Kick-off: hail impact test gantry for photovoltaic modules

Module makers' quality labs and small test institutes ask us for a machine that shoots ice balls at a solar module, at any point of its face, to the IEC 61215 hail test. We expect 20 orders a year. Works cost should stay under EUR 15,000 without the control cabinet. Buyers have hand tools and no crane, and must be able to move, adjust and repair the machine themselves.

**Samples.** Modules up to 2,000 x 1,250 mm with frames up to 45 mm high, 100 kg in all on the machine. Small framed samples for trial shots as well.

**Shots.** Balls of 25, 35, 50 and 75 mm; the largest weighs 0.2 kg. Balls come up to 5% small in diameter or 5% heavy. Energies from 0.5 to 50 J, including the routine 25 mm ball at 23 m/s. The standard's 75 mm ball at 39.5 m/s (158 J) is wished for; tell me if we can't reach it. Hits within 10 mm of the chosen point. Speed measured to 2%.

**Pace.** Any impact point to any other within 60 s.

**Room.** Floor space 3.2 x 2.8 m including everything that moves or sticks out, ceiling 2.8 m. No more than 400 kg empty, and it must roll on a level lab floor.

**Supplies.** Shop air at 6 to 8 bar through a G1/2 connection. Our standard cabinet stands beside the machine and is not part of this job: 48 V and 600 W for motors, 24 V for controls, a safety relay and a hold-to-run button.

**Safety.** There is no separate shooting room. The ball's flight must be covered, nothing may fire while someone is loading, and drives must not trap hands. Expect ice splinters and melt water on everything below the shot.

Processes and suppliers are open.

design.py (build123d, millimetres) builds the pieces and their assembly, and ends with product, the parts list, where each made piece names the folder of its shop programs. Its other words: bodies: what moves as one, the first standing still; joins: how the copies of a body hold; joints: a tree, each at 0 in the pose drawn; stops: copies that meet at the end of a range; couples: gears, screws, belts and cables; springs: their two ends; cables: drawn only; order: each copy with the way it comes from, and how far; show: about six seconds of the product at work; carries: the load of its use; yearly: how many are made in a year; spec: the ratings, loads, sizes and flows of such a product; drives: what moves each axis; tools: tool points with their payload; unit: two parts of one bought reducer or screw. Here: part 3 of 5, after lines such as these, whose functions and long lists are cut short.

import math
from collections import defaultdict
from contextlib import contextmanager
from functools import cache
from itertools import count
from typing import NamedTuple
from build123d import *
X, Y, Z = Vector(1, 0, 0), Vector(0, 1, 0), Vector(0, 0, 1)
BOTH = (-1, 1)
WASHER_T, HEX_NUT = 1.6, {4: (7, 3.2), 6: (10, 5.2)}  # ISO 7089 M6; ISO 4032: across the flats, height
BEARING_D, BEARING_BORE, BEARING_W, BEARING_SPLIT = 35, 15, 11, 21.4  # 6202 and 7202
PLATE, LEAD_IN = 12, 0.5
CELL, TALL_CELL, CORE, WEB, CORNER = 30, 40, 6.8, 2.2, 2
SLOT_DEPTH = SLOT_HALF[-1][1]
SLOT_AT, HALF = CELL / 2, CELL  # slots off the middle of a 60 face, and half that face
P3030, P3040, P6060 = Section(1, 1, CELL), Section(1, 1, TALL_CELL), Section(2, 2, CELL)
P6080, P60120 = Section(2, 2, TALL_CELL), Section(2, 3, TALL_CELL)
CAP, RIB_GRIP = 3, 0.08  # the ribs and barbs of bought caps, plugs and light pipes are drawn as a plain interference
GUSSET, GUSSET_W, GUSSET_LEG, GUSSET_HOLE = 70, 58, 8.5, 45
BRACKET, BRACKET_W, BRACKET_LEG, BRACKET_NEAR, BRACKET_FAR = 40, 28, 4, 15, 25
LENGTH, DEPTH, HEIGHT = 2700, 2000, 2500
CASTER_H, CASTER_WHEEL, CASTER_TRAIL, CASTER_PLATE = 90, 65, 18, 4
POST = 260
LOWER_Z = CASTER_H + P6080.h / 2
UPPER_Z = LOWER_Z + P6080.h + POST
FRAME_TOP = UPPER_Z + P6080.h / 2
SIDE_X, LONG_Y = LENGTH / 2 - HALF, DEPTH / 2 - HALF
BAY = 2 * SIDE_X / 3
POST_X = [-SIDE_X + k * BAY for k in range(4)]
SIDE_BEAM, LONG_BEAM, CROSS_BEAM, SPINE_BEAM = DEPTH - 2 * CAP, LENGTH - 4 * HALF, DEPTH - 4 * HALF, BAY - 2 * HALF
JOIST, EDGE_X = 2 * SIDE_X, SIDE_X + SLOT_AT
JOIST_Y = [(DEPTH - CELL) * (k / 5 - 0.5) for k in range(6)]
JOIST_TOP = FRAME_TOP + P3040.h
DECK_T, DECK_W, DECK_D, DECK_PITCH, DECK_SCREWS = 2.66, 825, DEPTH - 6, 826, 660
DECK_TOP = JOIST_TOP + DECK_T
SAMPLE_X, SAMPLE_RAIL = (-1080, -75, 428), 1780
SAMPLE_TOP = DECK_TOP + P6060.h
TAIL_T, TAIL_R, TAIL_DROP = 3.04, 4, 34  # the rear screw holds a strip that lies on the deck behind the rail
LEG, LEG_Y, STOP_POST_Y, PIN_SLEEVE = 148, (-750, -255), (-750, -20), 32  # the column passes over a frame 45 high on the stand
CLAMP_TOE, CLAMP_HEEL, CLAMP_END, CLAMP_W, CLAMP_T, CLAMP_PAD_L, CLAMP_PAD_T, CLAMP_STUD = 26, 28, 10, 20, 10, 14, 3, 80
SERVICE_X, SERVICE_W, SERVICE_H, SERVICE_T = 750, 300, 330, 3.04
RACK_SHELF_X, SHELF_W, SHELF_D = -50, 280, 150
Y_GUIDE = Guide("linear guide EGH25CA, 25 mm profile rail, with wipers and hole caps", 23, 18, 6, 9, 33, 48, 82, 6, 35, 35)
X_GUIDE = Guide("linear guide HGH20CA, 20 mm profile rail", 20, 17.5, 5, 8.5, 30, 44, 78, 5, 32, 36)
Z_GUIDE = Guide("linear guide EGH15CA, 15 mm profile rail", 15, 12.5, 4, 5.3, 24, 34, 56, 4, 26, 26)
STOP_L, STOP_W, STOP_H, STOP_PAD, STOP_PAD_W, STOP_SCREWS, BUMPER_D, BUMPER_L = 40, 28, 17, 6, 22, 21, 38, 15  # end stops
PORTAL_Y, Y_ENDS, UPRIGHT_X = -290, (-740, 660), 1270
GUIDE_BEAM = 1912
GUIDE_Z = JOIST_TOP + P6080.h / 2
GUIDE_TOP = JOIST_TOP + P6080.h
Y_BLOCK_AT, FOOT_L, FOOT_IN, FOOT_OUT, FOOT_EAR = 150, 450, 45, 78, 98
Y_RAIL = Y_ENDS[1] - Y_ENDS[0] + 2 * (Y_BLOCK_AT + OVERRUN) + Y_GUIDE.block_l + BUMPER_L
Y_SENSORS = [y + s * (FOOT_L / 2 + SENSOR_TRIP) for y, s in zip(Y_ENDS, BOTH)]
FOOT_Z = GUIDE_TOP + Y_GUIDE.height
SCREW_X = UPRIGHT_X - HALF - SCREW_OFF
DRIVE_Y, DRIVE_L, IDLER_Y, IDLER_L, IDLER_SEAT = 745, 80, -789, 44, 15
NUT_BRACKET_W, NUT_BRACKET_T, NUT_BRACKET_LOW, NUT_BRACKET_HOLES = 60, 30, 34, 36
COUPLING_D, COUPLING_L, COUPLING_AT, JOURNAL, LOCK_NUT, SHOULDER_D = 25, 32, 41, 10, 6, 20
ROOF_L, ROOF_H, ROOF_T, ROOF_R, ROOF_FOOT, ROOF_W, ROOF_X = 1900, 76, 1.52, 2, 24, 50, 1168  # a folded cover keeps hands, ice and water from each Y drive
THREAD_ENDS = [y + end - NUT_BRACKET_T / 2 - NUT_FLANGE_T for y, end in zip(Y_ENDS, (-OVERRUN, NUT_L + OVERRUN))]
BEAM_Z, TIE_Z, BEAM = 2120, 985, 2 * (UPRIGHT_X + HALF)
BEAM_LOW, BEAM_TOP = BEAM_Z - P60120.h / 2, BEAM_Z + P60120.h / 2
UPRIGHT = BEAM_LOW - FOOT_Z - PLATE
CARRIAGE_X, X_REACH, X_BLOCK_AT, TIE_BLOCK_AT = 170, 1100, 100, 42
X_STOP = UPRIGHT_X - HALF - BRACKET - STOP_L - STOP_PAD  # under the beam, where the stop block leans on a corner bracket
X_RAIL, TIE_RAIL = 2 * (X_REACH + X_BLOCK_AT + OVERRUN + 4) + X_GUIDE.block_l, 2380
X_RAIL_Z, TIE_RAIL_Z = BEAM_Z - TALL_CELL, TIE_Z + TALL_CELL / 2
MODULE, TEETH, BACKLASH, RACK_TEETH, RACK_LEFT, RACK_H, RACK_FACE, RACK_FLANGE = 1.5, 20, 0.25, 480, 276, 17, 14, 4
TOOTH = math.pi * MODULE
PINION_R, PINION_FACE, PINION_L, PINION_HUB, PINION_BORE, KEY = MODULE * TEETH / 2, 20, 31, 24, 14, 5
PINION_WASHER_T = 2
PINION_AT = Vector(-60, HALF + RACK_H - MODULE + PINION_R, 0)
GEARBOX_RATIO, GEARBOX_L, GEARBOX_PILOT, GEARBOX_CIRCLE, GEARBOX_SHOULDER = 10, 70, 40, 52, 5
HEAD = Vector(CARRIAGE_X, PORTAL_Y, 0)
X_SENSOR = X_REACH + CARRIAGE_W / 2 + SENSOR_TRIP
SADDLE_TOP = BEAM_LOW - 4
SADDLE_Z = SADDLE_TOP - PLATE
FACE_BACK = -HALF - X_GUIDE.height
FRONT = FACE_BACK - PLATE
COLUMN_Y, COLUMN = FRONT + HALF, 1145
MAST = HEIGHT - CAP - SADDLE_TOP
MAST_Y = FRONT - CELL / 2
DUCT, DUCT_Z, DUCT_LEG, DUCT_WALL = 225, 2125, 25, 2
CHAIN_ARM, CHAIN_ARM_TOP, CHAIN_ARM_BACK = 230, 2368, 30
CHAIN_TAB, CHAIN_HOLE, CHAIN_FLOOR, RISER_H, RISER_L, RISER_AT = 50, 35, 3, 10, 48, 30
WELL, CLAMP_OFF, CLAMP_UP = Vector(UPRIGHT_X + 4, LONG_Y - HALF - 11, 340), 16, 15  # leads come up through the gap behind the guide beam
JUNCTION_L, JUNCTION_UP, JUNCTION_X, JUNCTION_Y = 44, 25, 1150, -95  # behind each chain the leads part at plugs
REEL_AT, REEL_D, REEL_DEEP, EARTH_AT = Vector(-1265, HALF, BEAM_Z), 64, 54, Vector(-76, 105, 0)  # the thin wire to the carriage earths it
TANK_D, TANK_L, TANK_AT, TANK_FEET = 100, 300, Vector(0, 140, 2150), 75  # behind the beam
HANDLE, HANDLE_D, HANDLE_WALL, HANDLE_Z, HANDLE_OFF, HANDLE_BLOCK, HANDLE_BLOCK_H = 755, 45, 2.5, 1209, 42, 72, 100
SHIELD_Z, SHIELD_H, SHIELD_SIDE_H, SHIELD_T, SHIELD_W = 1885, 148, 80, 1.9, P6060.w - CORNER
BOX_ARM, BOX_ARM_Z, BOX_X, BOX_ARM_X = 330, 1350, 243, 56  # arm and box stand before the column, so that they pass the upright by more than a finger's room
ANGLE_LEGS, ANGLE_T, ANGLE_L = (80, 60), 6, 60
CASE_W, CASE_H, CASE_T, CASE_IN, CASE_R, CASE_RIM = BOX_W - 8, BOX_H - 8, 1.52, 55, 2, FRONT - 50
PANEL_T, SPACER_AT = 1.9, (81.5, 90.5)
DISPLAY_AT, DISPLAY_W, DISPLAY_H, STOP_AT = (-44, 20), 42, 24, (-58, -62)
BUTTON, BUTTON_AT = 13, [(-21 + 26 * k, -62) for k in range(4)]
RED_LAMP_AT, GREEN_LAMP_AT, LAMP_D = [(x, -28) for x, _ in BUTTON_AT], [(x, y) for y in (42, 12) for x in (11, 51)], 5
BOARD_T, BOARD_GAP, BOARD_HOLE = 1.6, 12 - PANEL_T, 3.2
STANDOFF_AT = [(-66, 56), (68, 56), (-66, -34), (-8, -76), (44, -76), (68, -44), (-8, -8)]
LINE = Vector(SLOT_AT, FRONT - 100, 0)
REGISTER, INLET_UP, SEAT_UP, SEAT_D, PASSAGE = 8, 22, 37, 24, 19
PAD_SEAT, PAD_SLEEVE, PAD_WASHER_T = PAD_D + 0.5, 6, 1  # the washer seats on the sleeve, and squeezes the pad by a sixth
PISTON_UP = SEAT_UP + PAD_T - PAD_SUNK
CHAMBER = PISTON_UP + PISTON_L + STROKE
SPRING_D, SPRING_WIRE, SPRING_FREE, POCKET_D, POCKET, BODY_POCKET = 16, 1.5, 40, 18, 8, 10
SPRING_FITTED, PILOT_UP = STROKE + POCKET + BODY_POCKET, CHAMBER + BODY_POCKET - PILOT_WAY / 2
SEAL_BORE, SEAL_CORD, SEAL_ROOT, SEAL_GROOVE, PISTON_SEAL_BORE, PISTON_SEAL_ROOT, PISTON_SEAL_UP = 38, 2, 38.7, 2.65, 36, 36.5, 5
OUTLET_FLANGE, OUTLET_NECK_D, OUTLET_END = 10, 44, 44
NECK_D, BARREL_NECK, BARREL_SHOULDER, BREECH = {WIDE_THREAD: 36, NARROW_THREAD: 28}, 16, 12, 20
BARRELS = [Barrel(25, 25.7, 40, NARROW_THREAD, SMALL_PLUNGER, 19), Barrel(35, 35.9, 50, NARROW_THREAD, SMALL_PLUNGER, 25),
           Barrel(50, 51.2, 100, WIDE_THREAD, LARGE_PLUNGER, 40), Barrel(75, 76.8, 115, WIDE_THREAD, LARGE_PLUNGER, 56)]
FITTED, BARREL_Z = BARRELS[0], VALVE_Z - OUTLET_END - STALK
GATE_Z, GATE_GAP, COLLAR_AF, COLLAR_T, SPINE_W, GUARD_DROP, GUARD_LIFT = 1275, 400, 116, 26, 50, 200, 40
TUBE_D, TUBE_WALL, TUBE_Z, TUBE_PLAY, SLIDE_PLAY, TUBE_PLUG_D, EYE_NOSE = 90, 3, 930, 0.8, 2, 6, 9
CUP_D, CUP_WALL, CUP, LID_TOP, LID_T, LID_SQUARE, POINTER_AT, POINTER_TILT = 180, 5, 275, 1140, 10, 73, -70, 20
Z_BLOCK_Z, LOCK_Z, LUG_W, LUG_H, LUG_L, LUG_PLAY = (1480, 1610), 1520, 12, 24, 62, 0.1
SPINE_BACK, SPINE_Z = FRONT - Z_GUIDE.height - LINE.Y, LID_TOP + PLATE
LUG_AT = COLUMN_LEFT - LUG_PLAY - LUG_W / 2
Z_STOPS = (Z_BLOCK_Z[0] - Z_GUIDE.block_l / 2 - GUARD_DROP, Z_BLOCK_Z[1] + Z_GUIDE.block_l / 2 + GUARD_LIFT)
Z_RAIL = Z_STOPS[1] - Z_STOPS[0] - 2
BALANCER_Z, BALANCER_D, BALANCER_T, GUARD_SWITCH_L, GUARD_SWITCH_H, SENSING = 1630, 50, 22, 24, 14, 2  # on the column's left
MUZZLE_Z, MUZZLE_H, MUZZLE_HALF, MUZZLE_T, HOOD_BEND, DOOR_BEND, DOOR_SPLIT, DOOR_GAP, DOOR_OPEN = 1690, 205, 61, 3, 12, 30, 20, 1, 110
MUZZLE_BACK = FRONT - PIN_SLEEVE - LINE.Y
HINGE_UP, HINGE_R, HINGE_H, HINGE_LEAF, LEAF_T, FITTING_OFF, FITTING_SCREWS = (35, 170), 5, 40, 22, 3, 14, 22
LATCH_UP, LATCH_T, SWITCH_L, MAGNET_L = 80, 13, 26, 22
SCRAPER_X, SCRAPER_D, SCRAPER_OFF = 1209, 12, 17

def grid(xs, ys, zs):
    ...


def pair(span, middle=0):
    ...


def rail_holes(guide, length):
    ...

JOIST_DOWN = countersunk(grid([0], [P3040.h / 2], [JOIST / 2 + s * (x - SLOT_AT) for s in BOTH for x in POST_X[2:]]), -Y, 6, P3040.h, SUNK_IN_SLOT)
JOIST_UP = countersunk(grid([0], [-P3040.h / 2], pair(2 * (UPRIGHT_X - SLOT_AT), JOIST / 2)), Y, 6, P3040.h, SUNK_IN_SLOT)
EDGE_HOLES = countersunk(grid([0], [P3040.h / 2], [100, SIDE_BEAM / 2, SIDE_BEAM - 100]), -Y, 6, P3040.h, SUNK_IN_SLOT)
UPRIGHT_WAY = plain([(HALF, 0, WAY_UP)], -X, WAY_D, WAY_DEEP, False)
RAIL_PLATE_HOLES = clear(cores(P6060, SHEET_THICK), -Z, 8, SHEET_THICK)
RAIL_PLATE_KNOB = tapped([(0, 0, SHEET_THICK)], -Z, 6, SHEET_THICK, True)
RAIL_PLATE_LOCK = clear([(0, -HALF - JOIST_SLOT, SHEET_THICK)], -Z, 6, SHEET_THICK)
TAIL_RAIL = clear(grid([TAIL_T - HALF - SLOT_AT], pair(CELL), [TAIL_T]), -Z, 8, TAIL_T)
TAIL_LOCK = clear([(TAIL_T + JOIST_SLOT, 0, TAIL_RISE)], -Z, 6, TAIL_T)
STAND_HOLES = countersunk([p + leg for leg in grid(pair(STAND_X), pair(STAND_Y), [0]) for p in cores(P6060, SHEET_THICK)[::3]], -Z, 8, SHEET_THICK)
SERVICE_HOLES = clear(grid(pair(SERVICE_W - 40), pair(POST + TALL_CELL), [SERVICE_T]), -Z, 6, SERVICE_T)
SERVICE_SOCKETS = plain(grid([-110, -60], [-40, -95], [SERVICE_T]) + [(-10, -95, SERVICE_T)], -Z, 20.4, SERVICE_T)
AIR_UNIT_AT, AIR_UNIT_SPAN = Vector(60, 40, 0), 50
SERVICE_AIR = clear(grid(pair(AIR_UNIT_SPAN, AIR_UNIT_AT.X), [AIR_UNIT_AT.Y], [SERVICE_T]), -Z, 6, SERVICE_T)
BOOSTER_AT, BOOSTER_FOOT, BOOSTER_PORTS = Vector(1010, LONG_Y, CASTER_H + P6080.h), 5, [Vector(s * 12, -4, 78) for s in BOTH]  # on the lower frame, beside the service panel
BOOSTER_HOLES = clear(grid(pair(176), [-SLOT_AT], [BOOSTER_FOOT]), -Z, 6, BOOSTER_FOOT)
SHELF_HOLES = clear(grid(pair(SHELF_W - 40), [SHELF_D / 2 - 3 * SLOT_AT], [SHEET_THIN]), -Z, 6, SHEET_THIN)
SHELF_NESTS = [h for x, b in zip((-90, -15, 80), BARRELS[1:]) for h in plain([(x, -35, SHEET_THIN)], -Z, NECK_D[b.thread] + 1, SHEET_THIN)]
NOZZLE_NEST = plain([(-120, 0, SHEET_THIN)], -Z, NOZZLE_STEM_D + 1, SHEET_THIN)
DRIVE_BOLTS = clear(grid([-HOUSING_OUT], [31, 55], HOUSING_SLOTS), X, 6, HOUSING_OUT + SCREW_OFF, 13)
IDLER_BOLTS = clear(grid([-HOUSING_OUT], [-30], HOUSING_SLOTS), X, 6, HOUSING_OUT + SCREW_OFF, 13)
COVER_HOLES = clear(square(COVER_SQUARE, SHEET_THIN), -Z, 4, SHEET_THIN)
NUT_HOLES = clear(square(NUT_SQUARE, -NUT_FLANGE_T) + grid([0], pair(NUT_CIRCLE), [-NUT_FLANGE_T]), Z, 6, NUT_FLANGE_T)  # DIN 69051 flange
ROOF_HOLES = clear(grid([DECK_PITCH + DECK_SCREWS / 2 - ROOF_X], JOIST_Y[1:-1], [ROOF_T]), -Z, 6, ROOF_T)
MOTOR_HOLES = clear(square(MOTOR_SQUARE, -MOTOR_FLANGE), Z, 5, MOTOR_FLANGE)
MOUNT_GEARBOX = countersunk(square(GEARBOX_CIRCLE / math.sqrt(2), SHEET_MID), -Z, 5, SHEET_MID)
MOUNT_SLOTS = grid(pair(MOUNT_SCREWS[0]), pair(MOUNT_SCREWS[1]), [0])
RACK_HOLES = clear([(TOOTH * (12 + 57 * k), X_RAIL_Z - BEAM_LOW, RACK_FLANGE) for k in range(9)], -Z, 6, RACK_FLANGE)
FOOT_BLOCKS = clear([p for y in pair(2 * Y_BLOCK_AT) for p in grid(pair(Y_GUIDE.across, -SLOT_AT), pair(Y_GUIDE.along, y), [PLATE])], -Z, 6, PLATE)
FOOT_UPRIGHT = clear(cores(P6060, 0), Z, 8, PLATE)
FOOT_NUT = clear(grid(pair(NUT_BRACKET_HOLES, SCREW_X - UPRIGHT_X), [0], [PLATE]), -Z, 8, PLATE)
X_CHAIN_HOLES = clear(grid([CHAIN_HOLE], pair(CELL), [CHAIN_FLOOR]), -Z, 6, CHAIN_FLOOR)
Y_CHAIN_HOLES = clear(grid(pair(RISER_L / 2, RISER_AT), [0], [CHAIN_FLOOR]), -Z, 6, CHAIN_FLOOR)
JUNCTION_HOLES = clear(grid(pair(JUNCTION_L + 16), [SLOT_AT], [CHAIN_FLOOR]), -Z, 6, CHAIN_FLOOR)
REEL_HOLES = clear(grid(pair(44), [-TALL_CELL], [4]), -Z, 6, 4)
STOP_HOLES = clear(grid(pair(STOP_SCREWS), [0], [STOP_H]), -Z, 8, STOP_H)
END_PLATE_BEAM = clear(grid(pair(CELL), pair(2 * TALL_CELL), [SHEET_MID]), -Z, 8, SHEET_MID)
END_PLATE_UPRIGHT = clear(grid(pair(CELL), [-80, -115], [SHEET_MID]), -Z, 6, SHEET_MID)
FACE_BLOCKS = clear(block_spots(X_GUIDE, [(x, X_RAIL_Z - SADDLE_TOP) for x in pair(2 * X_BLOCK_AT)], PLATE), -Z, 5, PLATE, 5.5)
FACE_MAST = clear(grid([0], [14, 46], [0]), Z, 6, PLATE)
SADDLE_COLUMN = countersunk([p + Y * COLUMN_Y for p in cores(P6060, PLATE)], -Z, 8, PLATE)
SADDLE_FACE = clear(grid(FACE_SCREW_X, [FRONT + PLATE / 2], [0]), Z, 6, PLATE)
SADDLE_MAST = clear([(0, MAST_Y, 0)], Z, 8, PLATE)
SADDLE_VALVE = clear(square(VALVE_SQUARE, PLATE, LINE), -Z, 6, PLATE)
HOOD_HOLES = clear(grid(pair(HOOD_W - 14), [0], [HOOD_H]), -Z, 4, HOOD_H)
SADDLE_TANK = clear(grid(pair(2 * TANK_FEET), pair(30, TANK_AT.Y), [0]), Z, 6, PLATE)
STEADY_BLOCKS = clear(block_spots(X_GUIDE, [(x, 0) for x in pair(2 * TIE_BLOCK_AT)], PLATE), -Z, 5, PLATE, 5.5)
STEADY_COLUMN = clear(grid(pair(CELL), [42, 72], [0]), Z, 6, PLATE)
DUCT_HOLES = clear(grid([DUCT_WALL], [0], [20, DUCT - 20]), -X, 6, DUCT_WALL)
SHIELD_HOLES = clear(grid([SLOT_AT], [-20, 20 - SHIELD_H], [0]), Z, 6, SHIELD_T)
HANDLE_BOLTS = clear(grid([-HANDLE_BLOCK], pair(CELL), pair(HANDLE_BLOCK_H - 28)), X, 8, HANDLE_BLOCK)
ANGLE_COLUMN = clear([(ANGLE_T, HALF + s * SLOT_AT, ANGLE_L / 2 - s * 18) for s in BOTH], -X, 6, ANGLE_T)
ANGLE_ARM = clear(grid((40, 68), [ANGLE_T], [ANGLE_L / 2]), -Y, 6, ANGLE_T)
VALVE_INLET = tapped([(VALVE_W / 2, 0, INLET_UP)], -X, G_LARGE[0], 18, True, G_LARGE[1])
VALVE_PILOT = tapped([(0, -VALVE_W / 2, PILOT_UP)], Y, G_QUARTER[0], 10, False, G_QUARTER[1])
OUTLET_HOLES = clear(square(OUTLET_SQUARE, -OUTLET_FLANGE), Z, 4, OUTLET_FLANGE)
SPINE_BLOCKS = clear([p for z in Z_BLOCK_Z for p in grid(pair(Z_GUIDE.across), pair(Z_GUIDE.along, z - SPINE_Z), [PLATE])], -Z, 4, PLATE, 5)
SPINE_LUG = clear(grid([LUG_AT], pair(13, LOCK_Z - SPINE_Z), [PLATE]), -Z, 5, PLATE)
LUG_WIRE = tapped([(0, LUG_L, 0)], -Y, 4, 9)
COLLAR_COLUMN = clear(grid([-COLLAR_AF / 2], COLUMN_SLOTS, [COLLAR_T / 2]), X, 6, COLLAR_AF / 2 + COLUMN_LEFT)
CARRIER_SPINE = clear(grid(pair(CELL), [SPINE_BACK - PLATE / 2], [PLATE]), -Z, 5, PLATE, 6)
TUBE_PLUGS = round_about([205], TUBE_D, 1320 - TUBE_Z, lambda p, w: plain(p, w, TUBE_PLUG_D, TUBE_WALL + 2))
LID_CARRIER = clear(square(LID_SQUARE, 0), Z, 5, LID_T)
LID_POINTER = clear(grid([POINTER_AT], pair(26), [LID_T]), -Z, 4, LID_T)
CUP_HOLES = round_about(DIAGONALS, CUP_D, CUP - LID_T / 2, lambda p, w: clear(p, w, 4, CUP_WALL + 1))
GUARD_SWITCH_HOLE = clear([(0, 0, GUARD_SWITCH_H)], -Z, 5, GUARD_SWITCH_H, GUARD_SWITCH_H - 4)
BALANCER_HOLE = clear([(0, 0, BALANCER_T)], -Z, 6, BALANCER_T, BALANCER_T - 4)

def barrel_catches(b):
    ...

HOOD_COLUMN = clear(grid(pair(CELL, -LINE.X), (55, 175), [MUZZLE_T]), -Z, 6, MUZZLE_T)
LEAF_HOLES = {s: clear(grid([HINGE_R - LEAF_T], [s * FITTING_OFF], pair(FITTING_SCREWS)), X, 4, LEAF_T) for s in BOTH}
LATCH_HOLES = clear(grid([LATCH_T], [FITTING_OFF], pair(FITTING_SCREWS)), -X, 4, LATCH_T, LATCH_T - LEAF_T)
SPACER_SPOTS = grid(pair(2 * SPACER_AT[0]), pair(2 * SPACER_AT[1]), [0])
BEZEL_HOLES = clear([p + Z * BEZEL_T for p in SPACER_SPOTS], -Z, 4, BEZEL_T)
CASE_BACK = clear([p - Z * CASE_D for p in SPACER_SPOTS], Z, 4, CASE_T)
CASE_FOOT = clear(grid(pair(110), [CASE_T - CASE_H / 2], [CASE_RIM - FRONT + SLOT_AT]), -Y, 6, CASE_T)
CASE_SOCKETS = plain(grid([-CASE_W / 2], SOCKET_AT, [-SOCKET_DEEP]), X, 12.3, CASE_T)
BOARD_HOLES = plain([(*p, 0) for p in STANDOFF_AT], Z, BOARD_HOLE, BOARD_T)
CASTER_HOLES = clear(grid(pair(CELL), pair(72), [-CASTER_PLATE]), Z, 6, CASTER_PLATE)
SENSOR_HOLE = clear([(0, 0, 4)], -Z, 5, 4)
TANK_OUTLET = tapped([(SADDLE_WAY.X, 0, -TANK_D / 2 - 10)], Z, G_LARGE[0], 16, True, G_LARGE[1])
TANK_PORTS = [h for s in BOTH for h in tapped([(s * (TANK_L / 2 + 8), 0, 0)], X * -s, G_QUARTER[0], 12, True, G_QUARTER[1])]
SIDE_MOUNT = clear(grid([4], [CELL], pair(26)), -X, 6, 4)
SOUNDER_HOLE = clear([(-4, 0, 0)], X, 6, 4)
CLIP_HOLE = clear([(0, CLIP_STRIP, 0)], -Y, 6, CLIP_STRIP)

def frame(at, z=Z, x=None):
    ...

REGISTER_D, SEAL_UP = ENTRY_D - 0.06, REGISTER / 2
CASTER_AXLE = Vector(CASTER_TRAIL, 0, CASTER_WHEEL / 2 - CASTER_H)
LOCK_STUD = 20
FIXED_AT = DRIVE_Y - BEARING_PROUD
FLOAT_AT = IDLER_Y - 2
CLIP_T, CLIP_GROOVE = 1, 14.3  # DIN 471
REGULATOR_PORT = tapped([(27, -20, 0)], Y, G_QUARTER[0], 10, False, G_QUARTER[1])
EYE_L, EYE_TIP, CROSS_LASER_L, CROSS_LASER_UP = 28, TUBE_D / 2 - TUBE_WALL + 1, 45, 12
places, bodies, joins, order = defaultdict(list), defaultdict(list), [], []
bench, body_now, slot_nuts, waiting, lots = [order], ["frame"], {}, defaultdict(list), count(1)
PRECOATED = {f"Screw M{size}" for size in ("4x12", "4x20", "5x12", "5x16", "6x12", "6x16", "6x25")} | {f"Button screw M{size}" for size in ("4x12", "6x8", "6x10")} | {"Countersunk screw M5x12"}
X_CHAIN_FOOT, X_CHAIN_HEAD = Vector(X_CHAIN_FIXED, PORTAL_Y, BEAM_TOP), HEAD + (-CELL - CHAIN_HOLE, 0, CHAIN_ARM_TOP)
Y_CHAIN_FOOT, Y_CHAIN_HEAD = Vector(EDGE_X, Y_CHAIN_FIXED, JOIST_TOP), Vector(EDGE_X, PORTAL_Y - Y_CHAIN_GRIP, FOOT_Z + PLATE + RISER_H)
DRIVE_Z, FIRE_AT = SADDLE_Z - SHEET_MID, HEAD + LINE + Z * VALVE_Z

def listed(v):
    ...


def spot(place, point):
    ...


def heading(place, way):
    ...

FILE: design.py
def copy(piece, place, body=None):
    places[piece].append(place if isinstance(place, Location) else Location(place))
    name = f"{piece}-{len(places[piece])}"
    bodies[body or body_now[-1]].append(name)
    return name


def step(names, way, travel, **words):
    bench[-1].append({"put": names, "from": listed(way), "travel": travel, **words})

def put(piece, place, way, travel=100, body=None, **words):
    name = copy(piece, place, body)
    step([name], way, travel, **words)
    return name


def put_later(piece, place, way, travel, rank, lot=0):
    name = copy(piece, place)
    waiting[rank, lot, tuple(listed(way)), travel].append(name)
    return name


def tighten():
    """Puts in the gussets and screws that wait, those of one lot and direction together."""
    for (_, _, way, travel), names in sorted(waiting.items()):
        step(names, way, travel)
    waiting.clear()


@contextmanager
def aside(group, way, travel, **words):
    bench.append([])
    yield
    tighten()
    steps = bench.pop()
    bench[-1].append({"group": group, "steps": steps})
    step(["@" + group], way, travel, **words)


@contextmanager
def moving(body):
    body_now.append(body)
    yield
    tighten()
    body_now.pop()


def lying(start, along):
    return frame(start, along, X if along == Z else Z.cross(along))


def bar(piece, start, along, length, way, travel=100):
    """A profile; the nuts that it needs are slid into its slots on the bench."""
    name = copy(piece, lying(start, along))
    slot_nuts[name] = along, [], body_now[-1]
    bench[-1].append({"group": name + " with nuts", "steps": [{"put": [name]}, {"put": slot_nuts[name][1], "from": listed(along), "travel": length}]})
    step([f"@{name} with nuts"], way, travel)
    return name


def place_of(name):
    piece, number = name.rsplit("-", 1)
    return places[piece][int(number) - 1]


def slot_nut(size, at, out, into, slides_with=None):
    along, nuts, body = slot_nuts[into]
    nuts.append(copy(f"Slot nut M{size}", frame(at, out, along), slides_with or body))


def screw(kind, at, out, into=None, grip=0, sunk=0, lot=None):
    size, length = map(int, kind.split("M")[-1].split("x"))
    if into:
        slot_nut(size, at - out * grip, out, into)
    return put_later(kind + ", thread lock" * (kind in PRECOATED), frame(at, out), out, sunk + length + 2, 2, lot or next(lots))


def screws(kind, name, holes, into=None, reach=0):
    """A screw in each of these holes of a copy, and a nut in the profile behind."""
    place, lot = place_of(name), next(lots)
    for h in holes:
        screw(kind, spot(place, h.at + h.along * h.recess_depth), -heading(place, h.along), into, h.depth - h.recess_depth, h.recess_depth + reach, lot)


def washed(kind, at, out, into=None, grip=0, lot=None):
    """A screw on a washer."""
    put_later("Washer M6", frame(at, out), out, 10, 1, lot)
    screw(kind, at + out * WASHER_T, out, into, grip + WASHER_T, lot=lot)


def bolts(name, holes):
    """Through a fitting and the clear sheet behind it, each with a nut."""
    place, lot = place_of(name), next(lots)
    screws("Button screw M4x10", name, holes)
    for h in holes:
        put_later("Hex nut M4", place * frame(h.at + h.along * (h.depth + MUZZLE_T), h.along), heading(place, h.along), 6, 3, lot)


def gusset(corner, u, v, under_u, under_v):
    """Its legs run along u and v, on those profiles; None where a plate is tapped."""
    put_later("Gusset", frame(corner, v, u), (u + v).normalized(), 60, 1)
    for leg, out, into in ((u, v, under_u), (v, u, under_v)):
        lot = next(lots)
        for s in BOTH:
            screw("Screw M8x16" if into else "Screw M8x20", corner + leg * GUSSET_HOLE + u.cross(v) * s * SLOT_AT + out * GUSSET_LEG, out, into, GUSSET_LEG, GUSSET_HOLE, lot)


def bracket(corner, u, v, under_u, under_v, at_v=BRACKET_FAR):
    put_later("Bracket", frame(corner, v, u), (u + v).normalized(), 40, 1)
    screw("Screw M6x12", corner + u * BRACKET_FAR + v * BRACKET_LEG, v, under_u, BRACKET_LEG, BRACKET_FAR)
    screw("Screw M6x12", corner + v * at_v + u * BRACKET_LEG, u, under_v, BRACKET_LEG, BRACKET_FAR)


def cap(piece, of, end):
    place = place_of(of)
    out = heading(place, Z) * (1 if end else -1)
    joins.append([put_later(piece, frame(spot(place, Z * end), out, heading(place, X)), out, 12, 3), of, "press"])


def end_stop(at, out, away, into):
    """A block with a rubber pad, whose face is at that point."""
    with aside(f"end stop {len(places['Stop block']) + 1}", out, 40):
        block = put("Stop block", frame(at + away * (STOP_PAD + STOP_L / 2), out, away), out)
        joins.append([put("Stop pad", frame(at + out * (STOP_H / 2), away, out.cross(away)), -away, 10), block, "glue"])
    screws("Button screw M8x25", block, STOP_HOLES, into)


def guide_way(rail, block, guide, length, place, blocks_at, into, body, every):
    """A rail with its blocks on it, screwed down at every few holes."""
    names = [copy(rail, place)] + [copy(block, place * Location((x, 0, 0)), body) for x in blocks_at]
    step(names, heading(place, Z), 40)
    free = [h for h in rail_holes(guide, length) if all(abs(h.at.X - x) > guide.block_l / 2 + 6 for x in blocks_at)]
    gaps = (len(free) - 1) // every
    screws(f"Screw M{guide.rail_screw}x{2 * int((guide.rail_h - guide.rail_recess + SLOT_DEPTH - 1) / 2)}", names[0], [free[round(k * (len(free) - 1) / gaps)] for k in range(gaps + 1)], into)
    tighten()
    return names


def lay_frame(z):
    """One level of the table: the beams along y by their x, and those along x by their y."""
    across = {x: bar("Side beam", Vector(x, -SIDE_BEAM / 2, z), Y, SIDE_BEAM, Z) for x in POST_X[::3]}
    along = {y: bar("Long beam", Vector(-LONG_BEAM / 2, y, z), X, LONG_BEAM, Z) for y in pair(2 * LONG_Y)}
    across |= {x: bar("Cross beam", Vector(x, -CROSS_BEAM / 2, z), Y, CROSS_BEAM, Z) for x in POST_X[1:3]}
    return across, along


def brace(posts, z, v, across, along, spines):
    for (x, y), post in posts.items():
        for u in (X, -X, Y, -Y):
            corner = Vector(x, y, z) + u * HALF
            if abs(corner.X) > SIDE_X or abs(corner.Y) > LONG_Y:
                continue
            beam = across[x] if u.Y else along[y] if y else spines and spines[int((corner.X + SIDE_X) // BAY)]
            if beam and (spines or y or abs(x) == SIDE_X or u.Y > 0):
                gusset(corner, u, v, beam, post)
    tighten()


def lay_table():
    lower = lay_frame(LOWER_Z)
    spines = [bar("Spine beam", Vector(x + HALF, 0, LOWER_Z), X, SPINE_BEAM, Z) for x in POST_X[:3]]
    foot = CASTER_H + P6080.h
    posts = {(x, y): bar("Post", Vector(x, y, foot), Z, POST, Z) for x in POST_X for y in (-LONG_Y, 0, LONG_Y)}
    brace(posts, foot, Z, *lower, spines)
    upper = lay_frame(UPPER_Z)
    brace(posts, foot + POST, -Z, *upper, None)
    for across, _ in (lower, upper):
        for x in POST_X[::3]:
            for end in (0, SIDE_BEAM):
                cap("End cap 60x80", across[x], end)
    for s in BOTH:
        for at, trail, beam in [(Vector(x, s * (LONG_Y - 20), CASTER_H), X * (-x / SIDE_X), lower[0][x]) for x in POST_X[::3]] + [(Vector(0, s * LONG_Y, CASTER_H), Y * -s, lower[1][s * LONG_Y])]:
            place = frame(at, Z, trail)
            fork = copy("Caster", place)
            step([fork, copy("Caster wheel", place * frame(CASTER_AXLE, Y))], -Z, 20)
            screws("Screw M6x12", fork, CASTER_HOLES, beam)
    tighten()
    return lower, upper


def lay_deck(across, along):
    for x in POST_X[1:3]:
        screws("Screw M5x12", put("Cable clamp", Vector(x + SLOT_AT, WELL.Y - CLAMP_OFF, FRAME_TOP), Z, 40), SENSOR_HOLE, across[x])
    tighten()
    joists = [bar("Joist", Vector(-JOIST / 2, y, JOIST_TOP - P3040.h / 2), X, JOIST, Z) for y in JOIST_Y]
    for joist, y in zip(joists, JOIST_Y):
        for hole in JOIST_DOWN:
            x = min(POST_X, key=lambda post: abs(post + JOIST / 2 - hole.at.Z))
            screws("Countersunk screw M6x35", joist, [hole], along[math.copysign(LONG_Y, y)] if abs(y) > LONG_Y and abs(x) < SIDE_X else across[x])
    edges = [bar("Deck edge", Vector(s * EDGE_X, -SIDE_BEAM / 2, JOIST_TOP - P3040.h / 2), Y, SIDE_BEAM, Z) for s in BOTH]
    for edge, x in zip(edges, POST_X[::3]):
        screws("Countersunk screw M6x35", edge, EDGE_HOLES, across[x])
        for end in (0, SIDE_BEAM):
            cap("Deck edge cap", edge, end)
    tighten()
    guides = [bar("Guide beam", Vector(s * UPRIGHT_X, CAP - DEPTH / 2, GUIDE_Z), Y, GUIDE_BEAM, Z) for s in BOTH]
    for guide, hole in zip(guides, JOIST_UP):
        for joist in joists[1:-1]:
            screws("Countersunk screw M6x35", joist, [hole], guide)
        for end in (0, GUIDE_BEAM):
            cap("End cap 60x80", guide, end)
    tighten()
    for x in (-DECK_PITCH, 0, DECK_PITCH):
        put("Deck sheet", Vector(x, 0, JOIST_TOP), Z)
        lot = next(lots)
        for joist, y in zip(joists, JOIST_Y):
            for side in pair(DECK_SCREWS, x):
                if abs(side) < DECK_PITCH or abs(y) > ROOF_L / 2:  # the others go through the screw covers
                    screw("Button screw M6x10", Vector(side, y, DECK_TOP), Z, joist, DECK_T, lot=lot)
    tighten()
    return joists, edges, guides


def lay_services(lower, upper):
    back = LONG_Y - HALF
    place = frame((SERVICE_X, back, (LOWER_Z + UPPER_Z) / 2), -Y, X)
    with aside("service panel", Z, 500, path=[[0, -70, 0], [0, 0, 500]]):
        panel = put("Service panel", place, Z)
        for hole in SERVICE_SOCKETS:
            put_later("Panel connector M20", place * frame(hole.at - Z * SERVICE_T, -Z), Y, 20, 1)
            put_later("Nut M20x1.5", place * Location(hole.at), -Y, 20, 2)
        put("Air service unit", place * Location(AIR_UNIT_AT), Y)
        screws("Screw M6x12", panel, SERVICE_AIR)
    for hole in SERVICE_HOLES:
        screws("Button screw M6x10", panel, [hole], (upper if hole.at.Y > 0 else lower)[LONG_Y])
    top = LOWER_Z + P6080.h / 2
    shelf = put("Barrel shelf", Vector(RACK_SHELF_X, DEPTH / 2 - SHELF_D / 2, top), Z, 40)
    screws("Screw M6x12", shelf, SHELF_HOLES, lower[LONG_Y])
    booster = put("Pressure booster", BOOSTER_AT, Z, 40)
    screws("Screw M6x12", booster, BOOSTER_HOLES, lower[LONG_Y])
    tighten()
    for at in grid((140, 220), pair(CELL, LONG_Y), [top]):
        lay_clamp(at, lower[LONG_Y])
    for b, nest in zip(BARRELS[1:], SHELF_NESTS):
        with aside(f"spare barrel {b.ball}", Z, 20):
            spare = lay_barrel(b, frame(spot(place_of(shelf), nest.at) - Z * BARREL_SHOULDER, -Z))
        joins.append([spare, shelf, "rests"])
    joins.append([put("Throttle nozzle", spot(place_of(shelf), NOZZLE_NEST[0].at), Z, 20), shelf, "rests"])


def lay_clamp(at, beam):
    """The stud and the heel stand on the slot's floor; the stud locks its slot nut."""
    rise, strap = CLAMP_STUD - SLOT_DEPTH - (TALL_CELL - CELL) / 2, at + Z * CLAMP_PAD_T
    slot_nut(6, at, Z, beam)
    put("Clamp stud", at + Z * rise, Z, 20)
    with aside(f"module clamp {len(places['Module clamp']) + 1}", Z, CLAMP_STUD):
        clamp = put("Module clamp", strap, Z)
        joins.append([put("Clamp pad", at + X * (CLAMP_PAD_L / 2 - CLAMP_TOE), -Z, 10), clamp, "glue"])
        put("Clamp stud", at + (CLAMP_HEEL, 0, rise), Z, 30)
    put("Washer M6", strap + Z * CLAMP_T, Z, 60)
    put("Hex nut M6", strap + Z * (CLAMP_T + WASHER_T), Z, 60)


def lay_barrel(b, place):
    """The plungers are screwed in to their depth with a ball in the bore."""
    name = put(f"Barrel {b.ball}", place, Z)
    if b == FITTED:
        put("Ice ball", HEAD + LINE + Z * BALL_Z, -Z, 45, "ball")
    for k, hole in enumerate(barrel_catches(b), 1):
        at = place * frame(hole.at + hole.along * ((b.outside - b.bore) / 2), hole.along)
        step([copy(f"Plunger M{b.plunger.d}", at), copy(f"Plunger pin M{b.plunger.d}", at, f"catch {k}" if b == FITTED else None)], heading(place, -hole.along), 15)
    return name


def lay_y_drive(s, beam):
    axis = Location((s * SCREW_X, 0, GUIDE_Z), (0, 90 - 90 * s, 0))
    at = lambda y, way=Y: axis * frame((0, y, 0), way, X if way.Y > 0 else -X)
    shaft = "y screw left" if s < 0 else "y screw right"
    with aside(shaft, Z, 100):
        upright = Location((s * SCREW_X, PORTAL_Y, GUIDE_Z))
        nut = copy("Ball nut", upright * frame((0, -NUT_BRACKET_T / 2, 0), Y, X), "portal")
        ball_screw = copy("Ball screw", at(0), shaft)
        step([ball_screw, nut], Z, 100)
        with moving("portal"):
            put("Left nut bracket" if s < 0 else "Right nut bracket", upright, Y, DEPTH // 2 + 150)
            screws("Screw M6x25", nut, NUT_HOLES)
        for y, way in zip(THREAD_ENDS, (-Y, Y)):
            put("Bumper ring", at(y, way), way, 100, shaft)
        cover = put("Bearing cover", at(FIXED_AT, -Y), Y, 80)
        for y, kind, way in ((FIXED_AT, "Thrust", Y), (FIXED_AT + BEARING_W, "Thrust", Y), (FLOAT_AT - BEARING_W, "Floating", -Y)):
            step([copy(f"{kind} bearing inner ring", at(y), shaft), copy(f"{kind} bearing outer ring", at(y))], way, 60)
        put("Bearing lock nut", at(FIXED_AT + 2 * BEARING_W), Y, 40, shaft)
        joins.append([put("Circlip", at(FLOAT_AT - BEARING_W - CLIP_T), -Y, 10, shaft), ball_screw, "snap"])
        idler = put("Idler housing", axis * Location((0, IDLER_Y, 0)), -Y, 60)
        drive = put("Drive housing", axis * Location((0, DRIVE_Y, 0)), Y, 80)
        screws("Screw M4x12", cover, COVER_HOLES)
        tighten()
        coupling = put("Coupling", at(DRIVE_Y + COUPLING_AT), Y, 50, shaft)
        motor, rotor = copy("Y motor", at(DRIVE_Y + DRIVE_L, -Y)), copy("Y motor rotor", at(DRIVE_Y + DRIVE_L, -Y), shaft)
        step([motor, rotor], Y, 30)
        joins.extend([[coupling, ball_screw, "clamp"], [coupling, rotor, "clamp"]])
        screws("Screw M5x16", motor, MOTOR_HOLES)
    screws("Screw M6x60", drive, DRIVE_BOLTS, beam)
    screws("Screw M6x60", idler, IDLER_BOLTS, beam)
    tighten()


def lay_y_axis(guides, joists):
    middle = sum(Y_ENDS) / 2
    for s, beam in zip(BOTH, guides):
        x = s * (UPRIGHT_X - SLOT_AT)
        guide_way("Y rail", "Y block", Y_GUIDE, Y_RAIL, frame((x, middle, GUIDE_TOP), Z, Y), pair(2 * Y_BLOCK_AT, PORTAL_Y - middle), beam, "portal", 3)
        lay_y_drive(s, beam)
        cover, lot = put("Screw cover", frame((s * ROOF_X, 0, DECK_TOP), Z, X * s), X * -s, 70), next(lots)
        for joist, y in zip(joists[1:-1], JOIST_Y[1:-1]):
            screw("Button screw M6x12", Vector(spot(place_of(cover), ROOF_HOLES[0].at).X, y, DECK_TOP + ROOF_T), Z, joist, ROOF_T + DECK_T, lot=lot)
        for y in Y_SENSORS[s < 0:]:  # each side homes on its own rear sensor, which squares the portal
            screws("Screw M5x12", put("Limit switch", frame((s * (UPRIGHT_X + SLOT_AT), y, GUIDE_TOP), Z, Y * -s), Z, 40), SENSOR_HOLE, beam)
        tighten()


def lay_portal():
    top = FOOT_Z + PLATE
    uprights = []
    with moving("portal"):
        for s in BOTH:
            middle = Vector(s * UPRIGHT_X, PORTAL_Y, top)
            with aside(f"portal leg {s}", Z, 60):
                foot = put("Foot plate", frame(middle - Z * PLATE, Z, X * s), Z)
                uprights.append(bar("Left upright" if s < 0 else "Right upright", middle, Z, UPRIGHT, Z))
                screws("Screw M8x30", foot, FOOT_UPRIGHT)
                for u in (Y, -Y):
                    gusset(middle + u * HALF, u, Z, None, uprights[-1])
                if s > 0:
                    joins.append([put("Grommet", frame(middle + UPRIGHT_WAY[0].at, X), X, 10), uprights[-1], "press"])
                    put("Chain riser", frame(Y_CHAIN_HEAD + (0, RISER_AT, -RISER_H), Z, Y), Z, 20)
                    screws("Button screw M6x25", put("Y chain end", frame(Y_CHAIN_HEAD, Z, Y), Z, 20), Y_CHAIN_HOLES)
                    screws("Button screw M6x12", put("Plug junction", frame((EDGE_X, PORTAL_Y + JUNCTION_Y, top), Z, Y), Z, 20), JUNCTION_HOLES)
            screws("Screw M6x20", foot, FOOT_BLOCKS)
            screws("Screw M8x30", foot, FOOT_NUT)
            tighten()
        tie = bar("Tie beam", Vector(-BEAM / 2, PORTAL_Y + 2 * HALF, TIE_Z), X, BEAM, Y)
        beam = bar("Top beam", Vector(-BEAM / 2, PORTAL_Y, BEAM_Z), X, BEAM, Z)
        for s, upright, end in zip(BOTH, uprights, (0, BEAM)):
            inner = s * (UPRIGHT_X - HALF)
            cap("End cap 60x80", tie, end)
            for k in BOTH:
                bracket(Vector(inner, PORTAL_Y + HALF, TIE_Z + k * TALL_CELL / 2), X * -s, -Y, tie, upright, BRACKET_NEAR)
                bracket(Vector(inner, PORTAL_Y + k * SLOT_AT, BEAM_LOW), X * -s, -Z, beam, upright)
            end_plate = put("Beam end plate", frame((s * BEAM / 2, PORTAL_Y, BEAM_Z), X * s, Y * s), X * s, 30)
            screws("Button screw M8x25", end_plate, END_PLATE_BEAM)
            screws("Screw M6x14", end_plate, END_PLATE_UPRIGHT, upright)
        tighten()
        front = PORTAL_Y - HALF
        guide_way("X rail", "X block", X_GUIDE, X_RAIL, frame((0, front, X_RAIL_Z), -Y, X), pair(2 * X_BLOCK_AT, CARRIAGE_X), beam, "carriage", 3)
        guide_way("Tie rail", "X block", X_GUIDE, TIE_RAIL, frame((0, PORTAL_Y + HALF, TIE_RAIL_Z), -Y, X), pair(2 * TIE_BLOCK_AT, CARRIAGE_X), tie, "carriage", 4)
        for s in BOTH:
            end_stop(Vector(s * X_STOP, PORTAL_Y + SLOT_AT, BEAM_LOW), -Z, X * s, beam)
            screws("Screw M5x12", put("Limit switch", frame((s * X_SENSOR, front, BEAM_Z), -Y, -X), -Y, 40), SENSOR_HOLE, beam)
            tighten()
        rack = put("Rack", frame((CARRIAGE_X + PINION_AT.X + (RACK_TEETH - RACK_LEFT) * TOOTH, PORTAL_Y + HALF, BEAM_LOW), Y, -X), Y, 40)
        screws("Screw M6x12", rack, RACK_HOLES, beam)
        screws("Screw M6x12", put("Earth reel", frame(REEL_AT + Y * PORTAL_Y, Y, X), Y, 40), REEL_HOLES, beam)
        joins.append([put("Grommet", Vector(UPRIGHT_X, PORTAL_Y, BEAM_TOP), Z, 10), beam, "press"])
        screws("Button screw M6x10", put("Plug junction", Vector(JUNCTION_X, PORTAL_Y, BEAM_TOP), Z, 20), JUNCTION_HOLES, beam)
        back = PORTAL_Y + 3 * HALF
        clips = [put("Tool clip", Vector(SCRAPER_X, back, z), Y, 40) for z in pair(TALL_CELL, TIE_Z)]
        for clip in clips:
            screws("Button screw M6x8", clip, CLIP_HOLE, tie)
        tighten()
        scraper = [copy(f"Scraper {part}", Vector(SCRAPER_X, back + SCRAPER_OFF, 0)) for part in ("shank", "grip", "blade")]
        step(scraper, Y, 60)
        joins.extend([clip, scraper[0], "clamp"] for clip in clips)
    return beam


def lay_x_drive():
    drive = Location(HEAD + PINION_AT + Z * DRIVE_Z)
    with aside("x drive", -Z, 60):
        gearbox = [copy("X gearbox", drive), copy("X gearbox output", drive, "x pinion"), copy("X gearbox input", drive, "x rotor")]
        step(gearbox, -Z, 50)
        screws("Countersunk screw M5x12", put("Gearbox plate", drive, Z, 40), MOUNT_GEARBOX)
        tighten()
        with moving("x pinion"):
            put("Key", drive, Z, 40, path=[[4, 0, 0], [0, 0, 40]])
            put("Pinion", drive * Location((0, 0, GEARBOX_SHOULDER)), Z, 40)
            top = drive.position + Z * (GEARBOX_SHOULDER + PINION_L)
            put("Pinion washer", top, Z, 10)
            screw("Screw M5x12", top + Z * PINION_WASHER_T, Z)
        motor = copy("X motor", drive * Location((0, 0, -GEARBOX_L)))
        rotor = copy("X motor rotor", drive * Location((0, 0, -GEARBOX_L)), "x rotor")
        step([motor, rotor], -Z, 40)
        joins.append([gearbox[2], rotor, "clamp"])
        screws("Screw M5x16", motor, MOTOR_HOLES)
    lot = next(lots)
    for p in MOUNT_SLOTS:
        washed("Screw M6x16", drive.position + p, -Z, lot=lot)
    screws("Screw M4x45", put("Pinion guard", HEAD + PINION_AT + Z * SADDLE_TOP, Z, 40), HOOD_HOLES)


def lay_carriage():
    steady = put("Steady plate", frame(HEAD + (0, COLUMN_Y + HALF + PLATE, TIE_RAIL_Z), -Y, X), -Y, 40)
    screws("Screw M5x12", steady, STEADY_BLOCKS)
    tighten()
    with aside("carriage face", -Y, 60):
        face = put("Carriage face", frame(HEAD + (0, FACE_BACK, SADDLE_TOP), -Y, X), -Y)
        mast = bar("Mast", HEAD + (0, MAST_Y, SADDLE_TOP), Z, MAST, -Y)
        screws("Screw M6x20", face, FACE_MAST, mast)
    screws("Screw M5x12", face, FACE_BLOCKS)
    tighten()
    with aside("column", -Z, 60):
        saddle = put("Carriage saddle", HEAD + Z * SADDLE_Z, Z)
        column = bar("Column", HEAD + (0, COLUMN_Y, SADDLE_Z - COLUMN), Z, COLUMN, -Z)
        screws("Countersunk screw M8x30", saddle, SADDLE_COLUMN)
        tighten()
        for u in (X, -X):
            gusset(HEAD + (0, COLUMN_Y, SADDLE_Z) + u * HALF, u, -Z, None, column)
        cap("End cap 60x60", column, 0)
        tighten()
        lay_x_drive()
        put("Earth stud", frame(HEAD + EARTH_AT + Z * SADDLE_Z, -Z), -Z, 20)
        screw("Screw M6x40", HEAD + EARTH_AT + Z * (SADDLE_Z - PIN_SLEEVE), -Z)
    screws("Screw M6x25", saddle, SADDLE_FACE)
    screws("Screw M8x30", saddle, SADDLE_MAST)
    screws("Screw M6x20", steady, STEADY_COLUMN, column)
    tighten()
    with aside("air tank", Z, 120):
        tank = put("Air tank", HEAD + TANK_AT, Z)
        for piece, port in zip(("Hose fitting", "Relief valve", "Pressure transducer"), TANK_OUTLET + TANK_PORTS):
            put(piece, place_of(tank) * frame(port.at, -port.along), -port.along, 15)
    screws("Screw M6x20", saddle, SADDLE_TANK)
    cap("End cap 30x30", mast, MAST)
    screws("Button screw M6x10", put("Column shield", frame(HEAD + (-HALF, FRONT - SHIELD_T, SHIELD_Z), Y, X), -Y, 80), SHIELD_HOLES, column)
    screws("Button screw M6x10", put("Cable duct", HEAD + (CELL / 2, MAST_Y, DUCT_Z), X, 40), DUCT_HOLES, mast)
    arm_z = CHAIN_ARM_TOP - CELL / 2
    arm = bar("Chain arm", HEAD + (-CELL, CHAIN_ARM_BACK - CHAIN_ARM, arm_z), Y, CHAIN_ARM, -X)
    for u in (Y, -Y):
        bracket(HEAD + (-CELL / 2, MAST_Y, arm_z) + u * (CELL / 2), u, X, arm, mast, BRACKET_NEAR)
    for end in (0, CHAIN_ARM):
        cap("End cap 30x30", arm, end)
    sounder = place_of(put("Warning sounder", HEAD + (-1.5 * CELL, CHAIN_ARM_BACK - CHAIN_ARM + 50, arm_z), -X, 40))
    for hole in SOUNDER_HOLE:
        washed("Screw M6x14", spot(sounder, hole.at), -X, arm, hole.depth, next(lots))
    tighten()
    return saddle, column, arm


GUARD_SWITCH_AT = HEAD + (-HALF, FRONT + SLOT_AT, LOCK_Z + GUARD_LIFT + LUG_H / 2 + SENSING + GUARD_SWITCH_L / 2)
BALANCER = frame(HEAD + (-HALF, COLUMN_Y + SLOT_AT, BALANCER_Z), -X, Y)


def lay_guard(column):
    line = HEAD + LINE
    middle = sum(Z_STOPS) / 2
    face = Vector(line.X, PORTAL_Y + FRONT)
    guide_way("Z rail", "Z block", Z_GUIDE, Z_RAIL, frame(face + Z * middle, -Y, Z), [z - middle for z in Z_BLOCK_Z], column, "guard", 1)
    for z, end in zip(Z_STOPS, BOTH):
        end_stop(face + Z * z, -Y, Z * end, column)
        tighten()
    with moving("guard"):
        with aside("guard spine", -Y, 80):
            spine = put("Guard spine", frame(line + (0, SPINE_BACK, SPINE_Z), -Y, X), -Y)
            screws("Button screw M4x8", put("Lock lug", line + (LUG_AT, SPINE_BACK, LOCK_Z), Y), LUG_WIRE)
            screws("Screw M5x20", spine, SPINE_LUG)
        screws("Screw M4x12", spine, SPINE_BLOCKS)
        slot = HEAD + (-HALF, FRONT + SLOT_AT, LOCK_Z)
        slot_nut(8, slot + X * LUG_PLAY, -X, column, "guard")
        put_later("Lock knob", frame(slot + X * (LOCK_STUD - LUG_W - LUG_PLAY), -X), -X, 30, 3)
    screws("Screw M5x12", put("Guard switch", frame(GUARD_SWITCH_AT, -X, Y), -X, 20), GUARD_SWITCH_HOLE, column)
    screws("Screw M6x12", put("Spring balancer", BALANCER, -X, 20), BALANCER_HOLE, column)
    tighten()
    with aside("guard tube", -Y, 100):
        guard = put("Guard tube", line + Z * TUBE_Z, Z)
        collars = [put("Gate collar", line + Z * (z - COLLAR_T / 2), Z, GATE_GAP + 50) for z in (GATE_Z, GATE_Z + GATE_GAP)]
        for z in (GATE_Z, GATE_Z + GATE_GAP):
            for u, piece in ((-X, "Gate emitter"), (X, "Gate receiver")):
                put_later(piece, frame(line + Z * z + u * EYE_TIP, u), u, 20, 2)
                put_later("Nut M12x1", frame(line + Z * z + u * (COLLAR_AF / 2), u, Y), u, 20, 3)
            put_later("Set screw M6x12", frame(line + (0, -TUBE_D / 2 - 12, z), -Y), -Y, 15, 2)
        for hole in TUBE_PLUGS:
            joins.append([put_later("Blanking plug", place_of(guard) * frame(hole.at, -hole.along), -hole.along, 10, 2), guard, "press"])
    for collar in collars:
        screws("Screw M6x20", collar, COLLAR_COLUMN, column)
    tighten()
    with moving("guard"):
        screws("Screw M5x16", put("Cup carrier", frame(line + Z * SPINE_Z, -Z, -X), -Z, CUP - 40), CARRIER_SPINE)
        tighten()
        with aside("cup lid", -Z, CUP - 40):
            lid = put("Cup lid", line + Z * (LID_TOP - LID_T), Z)
            put("Aiming laser", line + (POINTER_AT, 0, LID_TOP - LID_T), -Z, 20)
            screws("Screw M4x16", lid, LID_POINTER)
            put("Cross laser", line + (0, POINTER_AT, LID_TOP + CROSS_LASER_UP), -Z, 30)
            put("Nut M12x1", line + (0, POINTER_AT, LID_TOP), Z, 15)
        screws("Screw M5x20", lid, LID_CARRIER, reach=LID_TOP - TUBE_Z)
        tighten()
        screws("Button screw M4x16", put("Fragment cup", line + Z * (LID_TOP - CUP), -Z, CUP - 40), CUP_HOLES)

def lay_valve(saddle):
    with aside("firing valve", -Z, 40):
        valve = put("Valve body", FIRE_AT, Z)
        put("Piston spring", FIRE_AT + Z * (CHAMBER + BODY_POCKET - SPRING_FITTED), -Z, 90)
        with moving("piston"), aside("piston", -Z, 70):
            put("Firing piston", FIRE_AT + Z * PISTON_UP, Z)
            put("Piston seal", FIRE_AT + Z * (PISTON_UP + PISTON_SEAL_UP), -Z, 10)
            put("Valve pad", FIRE_AT + Z * SEAT_UP, -Z, 10)
            put("Pad sleeve", FIRE_AT + Z * PISTON_UP, -Z, 10)
            put("Pad washer", FIRE_AT + Z * (PISTON_UP - PAD_WASHER_T), -Z, 10)
            screw("Button screw M4x12", FIRE_AT + Z * (PISTON_UP - PAD_WASHER_T), -Z)
        with aside("valve outlet", -Z, 50):
            outlet = put("Valve outlet", FIRE_AT, Z)
            put("Outlet seal", FIRE_AT + Z * SEAL_UP, Z, 40)
        screws("Screw M4x20", outlet, OUTLET_HOLES)
        tighten()
        for piece, port in zip(("Hose elbow", "Pilot valve"), VALVE_INLET + VALVE_PILOT):
            put(piece, place_of(valve) * frame(port.at, -port.along, Z.cross(port.along)), -port.along, 15)
    screws("Screw M6x25", saddle, SADDLE_VALVE)
    tighten()


CATCH_WAYS = [-hole.along for hole in barrel_catches(FITTED)]
FITTED_PINS = [f"Plunger pin M{FITTED.plunger.d}-{len(CATCH_WAYS) + k}" for k in (1, 2, 3)]
NOSE_R = FITTED.plunger.pin / 2
BALL_Z = BARREL_Z - BREECH - FITTED.catch + math.sqrt((FITTED.ball / 2 + NOSE_R) ** 2 - (FITTED.bore / 2 - FITTED.plunger.stroke + NOSE_R) ** 2)
HINGE_AT, LATCH_AT = HEAD + LINE + (-MUZZLE_HALF - HINGE_R, DOOR_SPLIT, MUZZLE_Z), HEAD + LINE + (MUZZLE_HALF, DOOR_SPLIT, MUZZLE_Z + LATCH_UP)


def lay_muzzle(column):
    line = HEAD + LINE
    place, lot = frame(line + (0, MUZZLE_BACK, MUZZLE_Z), -Y, X), next(lots)
    for hole in HOOD_COLUMN:
        put("Hood sleeve", frame(spot(place, hole.at - Z * MUZZLE_T), Y), -Y, 20)
    with aside("muzzle hood", -Y, 130):
        put("Muzzle hood", place, Z)
        bolts(put("Door switch", LATCH_AT, X, 20), LATCH_HOLES)
    for hole in HOOD_COLUMN:
        washed("Screw M6x45", spot(place, hole.at), -Y, column, MUZZLE_T + PIN_SLEEVE, lot)
    tighten()
    put("Barrel stalk", FIRE_AT - Z * OUTLET_END, -Z, 20)
    with aside("barrel", -Z, 20):
        lay_barrel(FITTED, Location(line + Z * BARREL_Z))
    with moving("door"), aside("muzzle door", -Y, 130):
        put("Muzzle door", frame(line + (0, -MUZZLE_HALF, MUZZLE_Z), Y, -X), Z)
        hinges = [(copy("Door hinge", HINGE_AT + Z * up, "carriage"), copy("Door hinge leaf", HINGE_AT + Z * up)) for up in HINGE_UP]
        for hinge in hinges:
            step(list(hinge), -X, 20)
            bolts(hinge[1], LEAF_HOLES[-1])
        bolts(put("Door magnet", frame(LATCH_AT, -Z, X), X, 20), LATCH_HOLES)
    for fixed, _ in hinges:
        bolts(fixed, LEAF_HOLES[1])
    tighten()


BOX = frame(HEAD + (BOX_X, CASE_RIM, BOX_ARM_Z + P3040.h / 2 + CASE_H / 2), -Y, X)
REGULATOR_AT, FILL_VALVE_AT = HEAD + (HALF, FRONT + SLOT_AT, 1815), HEAD + (HALF, FRONT + SLOT_AT, 1645)


def lay_controls(column):
    with aside("regulator", X, 40):
        regulator = put("Pressure regulator", REGULATOR_AT, Z)
        put("Pressure gauge", frame(REGULATOR_AT + REGULATOR_PORT[0].at, -Y), -Y, 15)
    screws("Screw M6x12", regulator, SIDE_MOUNT, column)
    screws("Screw M6x12", put("Fill valve", FILL_VALVE_AT, X, 40), SIDE_MOUNT, column)
    tighten()
    with aside("box arm", X, 60):
        arm = bar("Box arm", HEAD + (BOX_ARM_X, FRONT - CELL / 2, BOX_ARM_Z), X, BOX_ARM, X)
        angle = put("Arm angle", HEAD + (HALF, FRONT, BOX_ARM_Z - ANGLE_L / 2), Y, 20)
        screws("Screw M6x14", angle, ANGLE_ARM, arm)
        cap("End cap 30x40", arm, BOX_ARM)
    screws("Screw M6x14", angle, ANGLE_COLUMN, column)
    tighten()
    case = put("Box case", BOX, Z, 40)
    screws("Button screw M6x8", case, CASE_FOOT, arm)
    for hole in CASE_SOCKETS:
        put_later("Panel connector M12", BOX * frame(hole.at, -X), -X, 15, 1)
        put_later("Nut M12x1", BOX * frame(hole.at + X * CASE_T, X, Z), X, 15, 2)
    for p in SPACER_SPOTS:
        put_later("Spacer", BOX * Location(p - Z * CASE_IN), -Y, 60, 1)
    screws("Button screw M4x8", case, CASE_BACK)
    tighten()
    with aside("front panel", -Y, 50):
        panel = put("Box panel", BOX, Z)
        for piece, spots, way in (("Standoff", STANDOFF_AT, -Z), ("Red lamp", RED_LAMP_AT, Z), ("Green lamp", GREEN_LAMP_AT, Z)):
            joins.extend([put_later(piece, BOX * frame((*p, PANEL_T), way), -Y, 15, 1), panel, "press"] for p in spots)
        put_later("Emergency stop button", BOX * Location((*STOP_AT, PANEL_T)), -Y, 35, 1)
        put_later("Nut M16x1", BOX * frame((*STOP_AT, 0), -Z), Y, 35, 2)
        tighten()
        with aside("timer board", Y, 20):
            board = put("Timer board", BOX * Location((0, 0, -BOARD_GAP - BOARD_T)), Z)
            for piece, spots in (("Push button", BUTTON_AT), ("Display", [DISPLAY_AT])):
                joins.extend([put_later(piece, BOX * Location((*p, -BOARD_GAP)), -Y, 10, 1), board, "solder"] for p in spots)
        screws("Screw M3x8", board, BOARD_HOLES)
    screws("Button screw M4x16", put("Box bezel", BOX * Location((0, 0, PANEL_T)), -Y, 20), BEZEL_HOLES)
    tighten()
    at = HEAD + (-HALF, COLUMN_Y, HANDLE_Z)
    block = put("Handle block", at, -X, 40)
    handle = put("Handle", frame(at + (-HANDLE_OFF, HALF, 0), -Y, X), -Y, 80)
    screws("Screw M8x80", block, HANDLE_BOLTS, column)
    screw("Set screw M8x25", at + (-HANDLE_OFF, 0, HANDLE_D / 2 + 25), Z, sunk=3)
    for end in (0, HANDLE):
        cap("Handle plug", handle, end)
    tighten()


def lay_chain_ends(beam, arm, edge):
    for body, at, into in (("portal", X_CHAIN_FOOT, beam), ("carriage", X_CHAIN_HEAD, arm)):
        with moving(body):
            screws("Button screw M6x10", put("X chain end", at, Z, 40), X_CHAIN_HOLES, into)
    screws("Button screw M6x10", put("Y chain end", frame(Y_CHAIN_FOOT, Z, Y), Z, 40), Y_CHAIN_HOLES, edge)
    tighten()


def lay_fixtures(joists):
    rails = [bar("Sample rail", Vector(x, -DEPTH / 2, DECK_TOP + HALF), Y, SAMPLE_RAIL, -Y, DEPTH) for x in SAMPLE_X]
    for rail, x in zip(rails, SAMPLE_X):
        end_plate = put("Rail end plate", frame((x, -DEPTH / 2, DECK_TOP + HALF), -Y, X), -Y, 30)
        screws("Button screw M8x25", end_plate, RAIL_PLATE_HOLES)
        put_later("Pull knob", place_of(end_plate) * Location(RAIL_PLATE_KNOB[0].at), -Y, 12, 3)
        screws("Screw M6x16", end_plate, RAIL_PLATE_LOCK, joists[0])
        tail = put("Rail tail", frame((x, SAMPLE_RAIL - DEPTH / 2, DECK_TOP + TAIL_T), Y, -Z), Y, 30)
        screws("Screw M8x16", tail, TAIL_RAIL)
        screws("Button screw M6x10", tail, TAIL_LOCK, joists[-1])
    tighten()
    for rail, x, piece, ys in zip(rails, SAMPLE_X, ("Sample post", "Stand leg", "Stand leg"), (STOP_POST_Y, LEG_Y, LEG_Y)):
        for y in ys:
            leg = bar(piece, Vector(x, y, SAMPLE_TOP), Z, LEG, X, 80)
            for side in pair(CELL, x):
                bracket(Vector(side, y - HALF, SAMPLE_TOP), -Y, Z, rail, leg)
            if piece == "Sample post":
                cap("End cap 60x60", leg, LEG)
    pin = Vector(SAMPLE_X[0] - HALF, STOP_POST_Y[1] - SLOT_AT, SAMPLE_TOP + LEG - 20)
    put("Pin sleeve", frame(pin, -X), -X, 20)
    screw("Screw M6x40", pin - X * PIN_SLEEVE, -X, "Sample post-2", PIN_SLEEVE)
    tighten()


def without_empty_groups(steps):
    """A profile that takes no nuts needs no bench."""
    kept, bare = [], {}
    for s in steps:
        if "group" not in s:
            kept.append({**s, "put": [bare.get(n, n) for n in s["put"]]})
        elif s["steps"][-1].get("put") == []:
            bare["@" + s["group"]] = s["steps"][0]["put"][0]
        else:
            kept.append({**s, "steps": without_empty_groups(s["steps"])})
    return kept


def lay_out():
    lower, upper = lay_table()
    lay_services(lower[1], upper[1])
    joists, edges, guides = lay_deck(*upper)
    lay_y_axis(guides, joists)
    lay_fixtures(joists)
    beam = lay_portal()
    with moving("carriage"):
        saddle, column, arm = lay_carriage()
        lay_guard(column)
        lay_valve(saddle)
        lay_muzzle(column)
        lay_controls(column)
    lay_chain_ends(beam, arm, edges[1])
    screws("Countersunk screw M8x30", put("Stand top", Vector(sum(SAMPLE_X[1:]) / 2, sum(LEG_Y) / 2, SAMPLE_TOP + LEG), -Y, 700), STAND_HOLES)
    tighten()


lay_out()


# ---------------------------------------------------------------- cables, hoses and energy chains
def lead(d, *way, finish="#b4b4b8 plastic"):
    """Runs from corner to corner, with bends of three diameters or of a corner's fourth number; a name changes the body."""
    corners = []
    for item in way:
        if isinstance(item, str):
            body = item
        else:
            x, y, z, radius = (*item, 3 * d)[:4]
            corners.append((body, Vector(x, y, z), radius))
    ways = [(b[1] - a[1]).normalized() for a, b in zip(corners, corners[1:])]
    through = [(*corners[0][:2], ways[0])]
    for (body, at, radius), before, after in zip(corners[1:], ways, ways[1:]):
        reach = radius * math.tan(math.radians(before.get_angle(after)) / 2)
        through += [(body, at - before * reach, before), (body, at + after * reach, after)]
    through.append((*corners[-1][:2], ways[-1]))
    kept = [p for p, q in zip(through, through[1:]) if (p[1] - q[1]).length > 1] + through[-1:]
    return {"d": d, "finish": finish, "through": [[body, listed(at), listed(way)] for body, at, way in kept]}


def strand(way, k):
    """One of four leads that run side by side."""
    shift = [(4, 4, 4), (4, -4, -4), (-4, 4, -4), (-4, -4, 4)][k]
    return [p if isinstance(p, str) else (*Vector(*tuple(p)[:3]) + shift, *tuple(p)[3:]) for p in way]
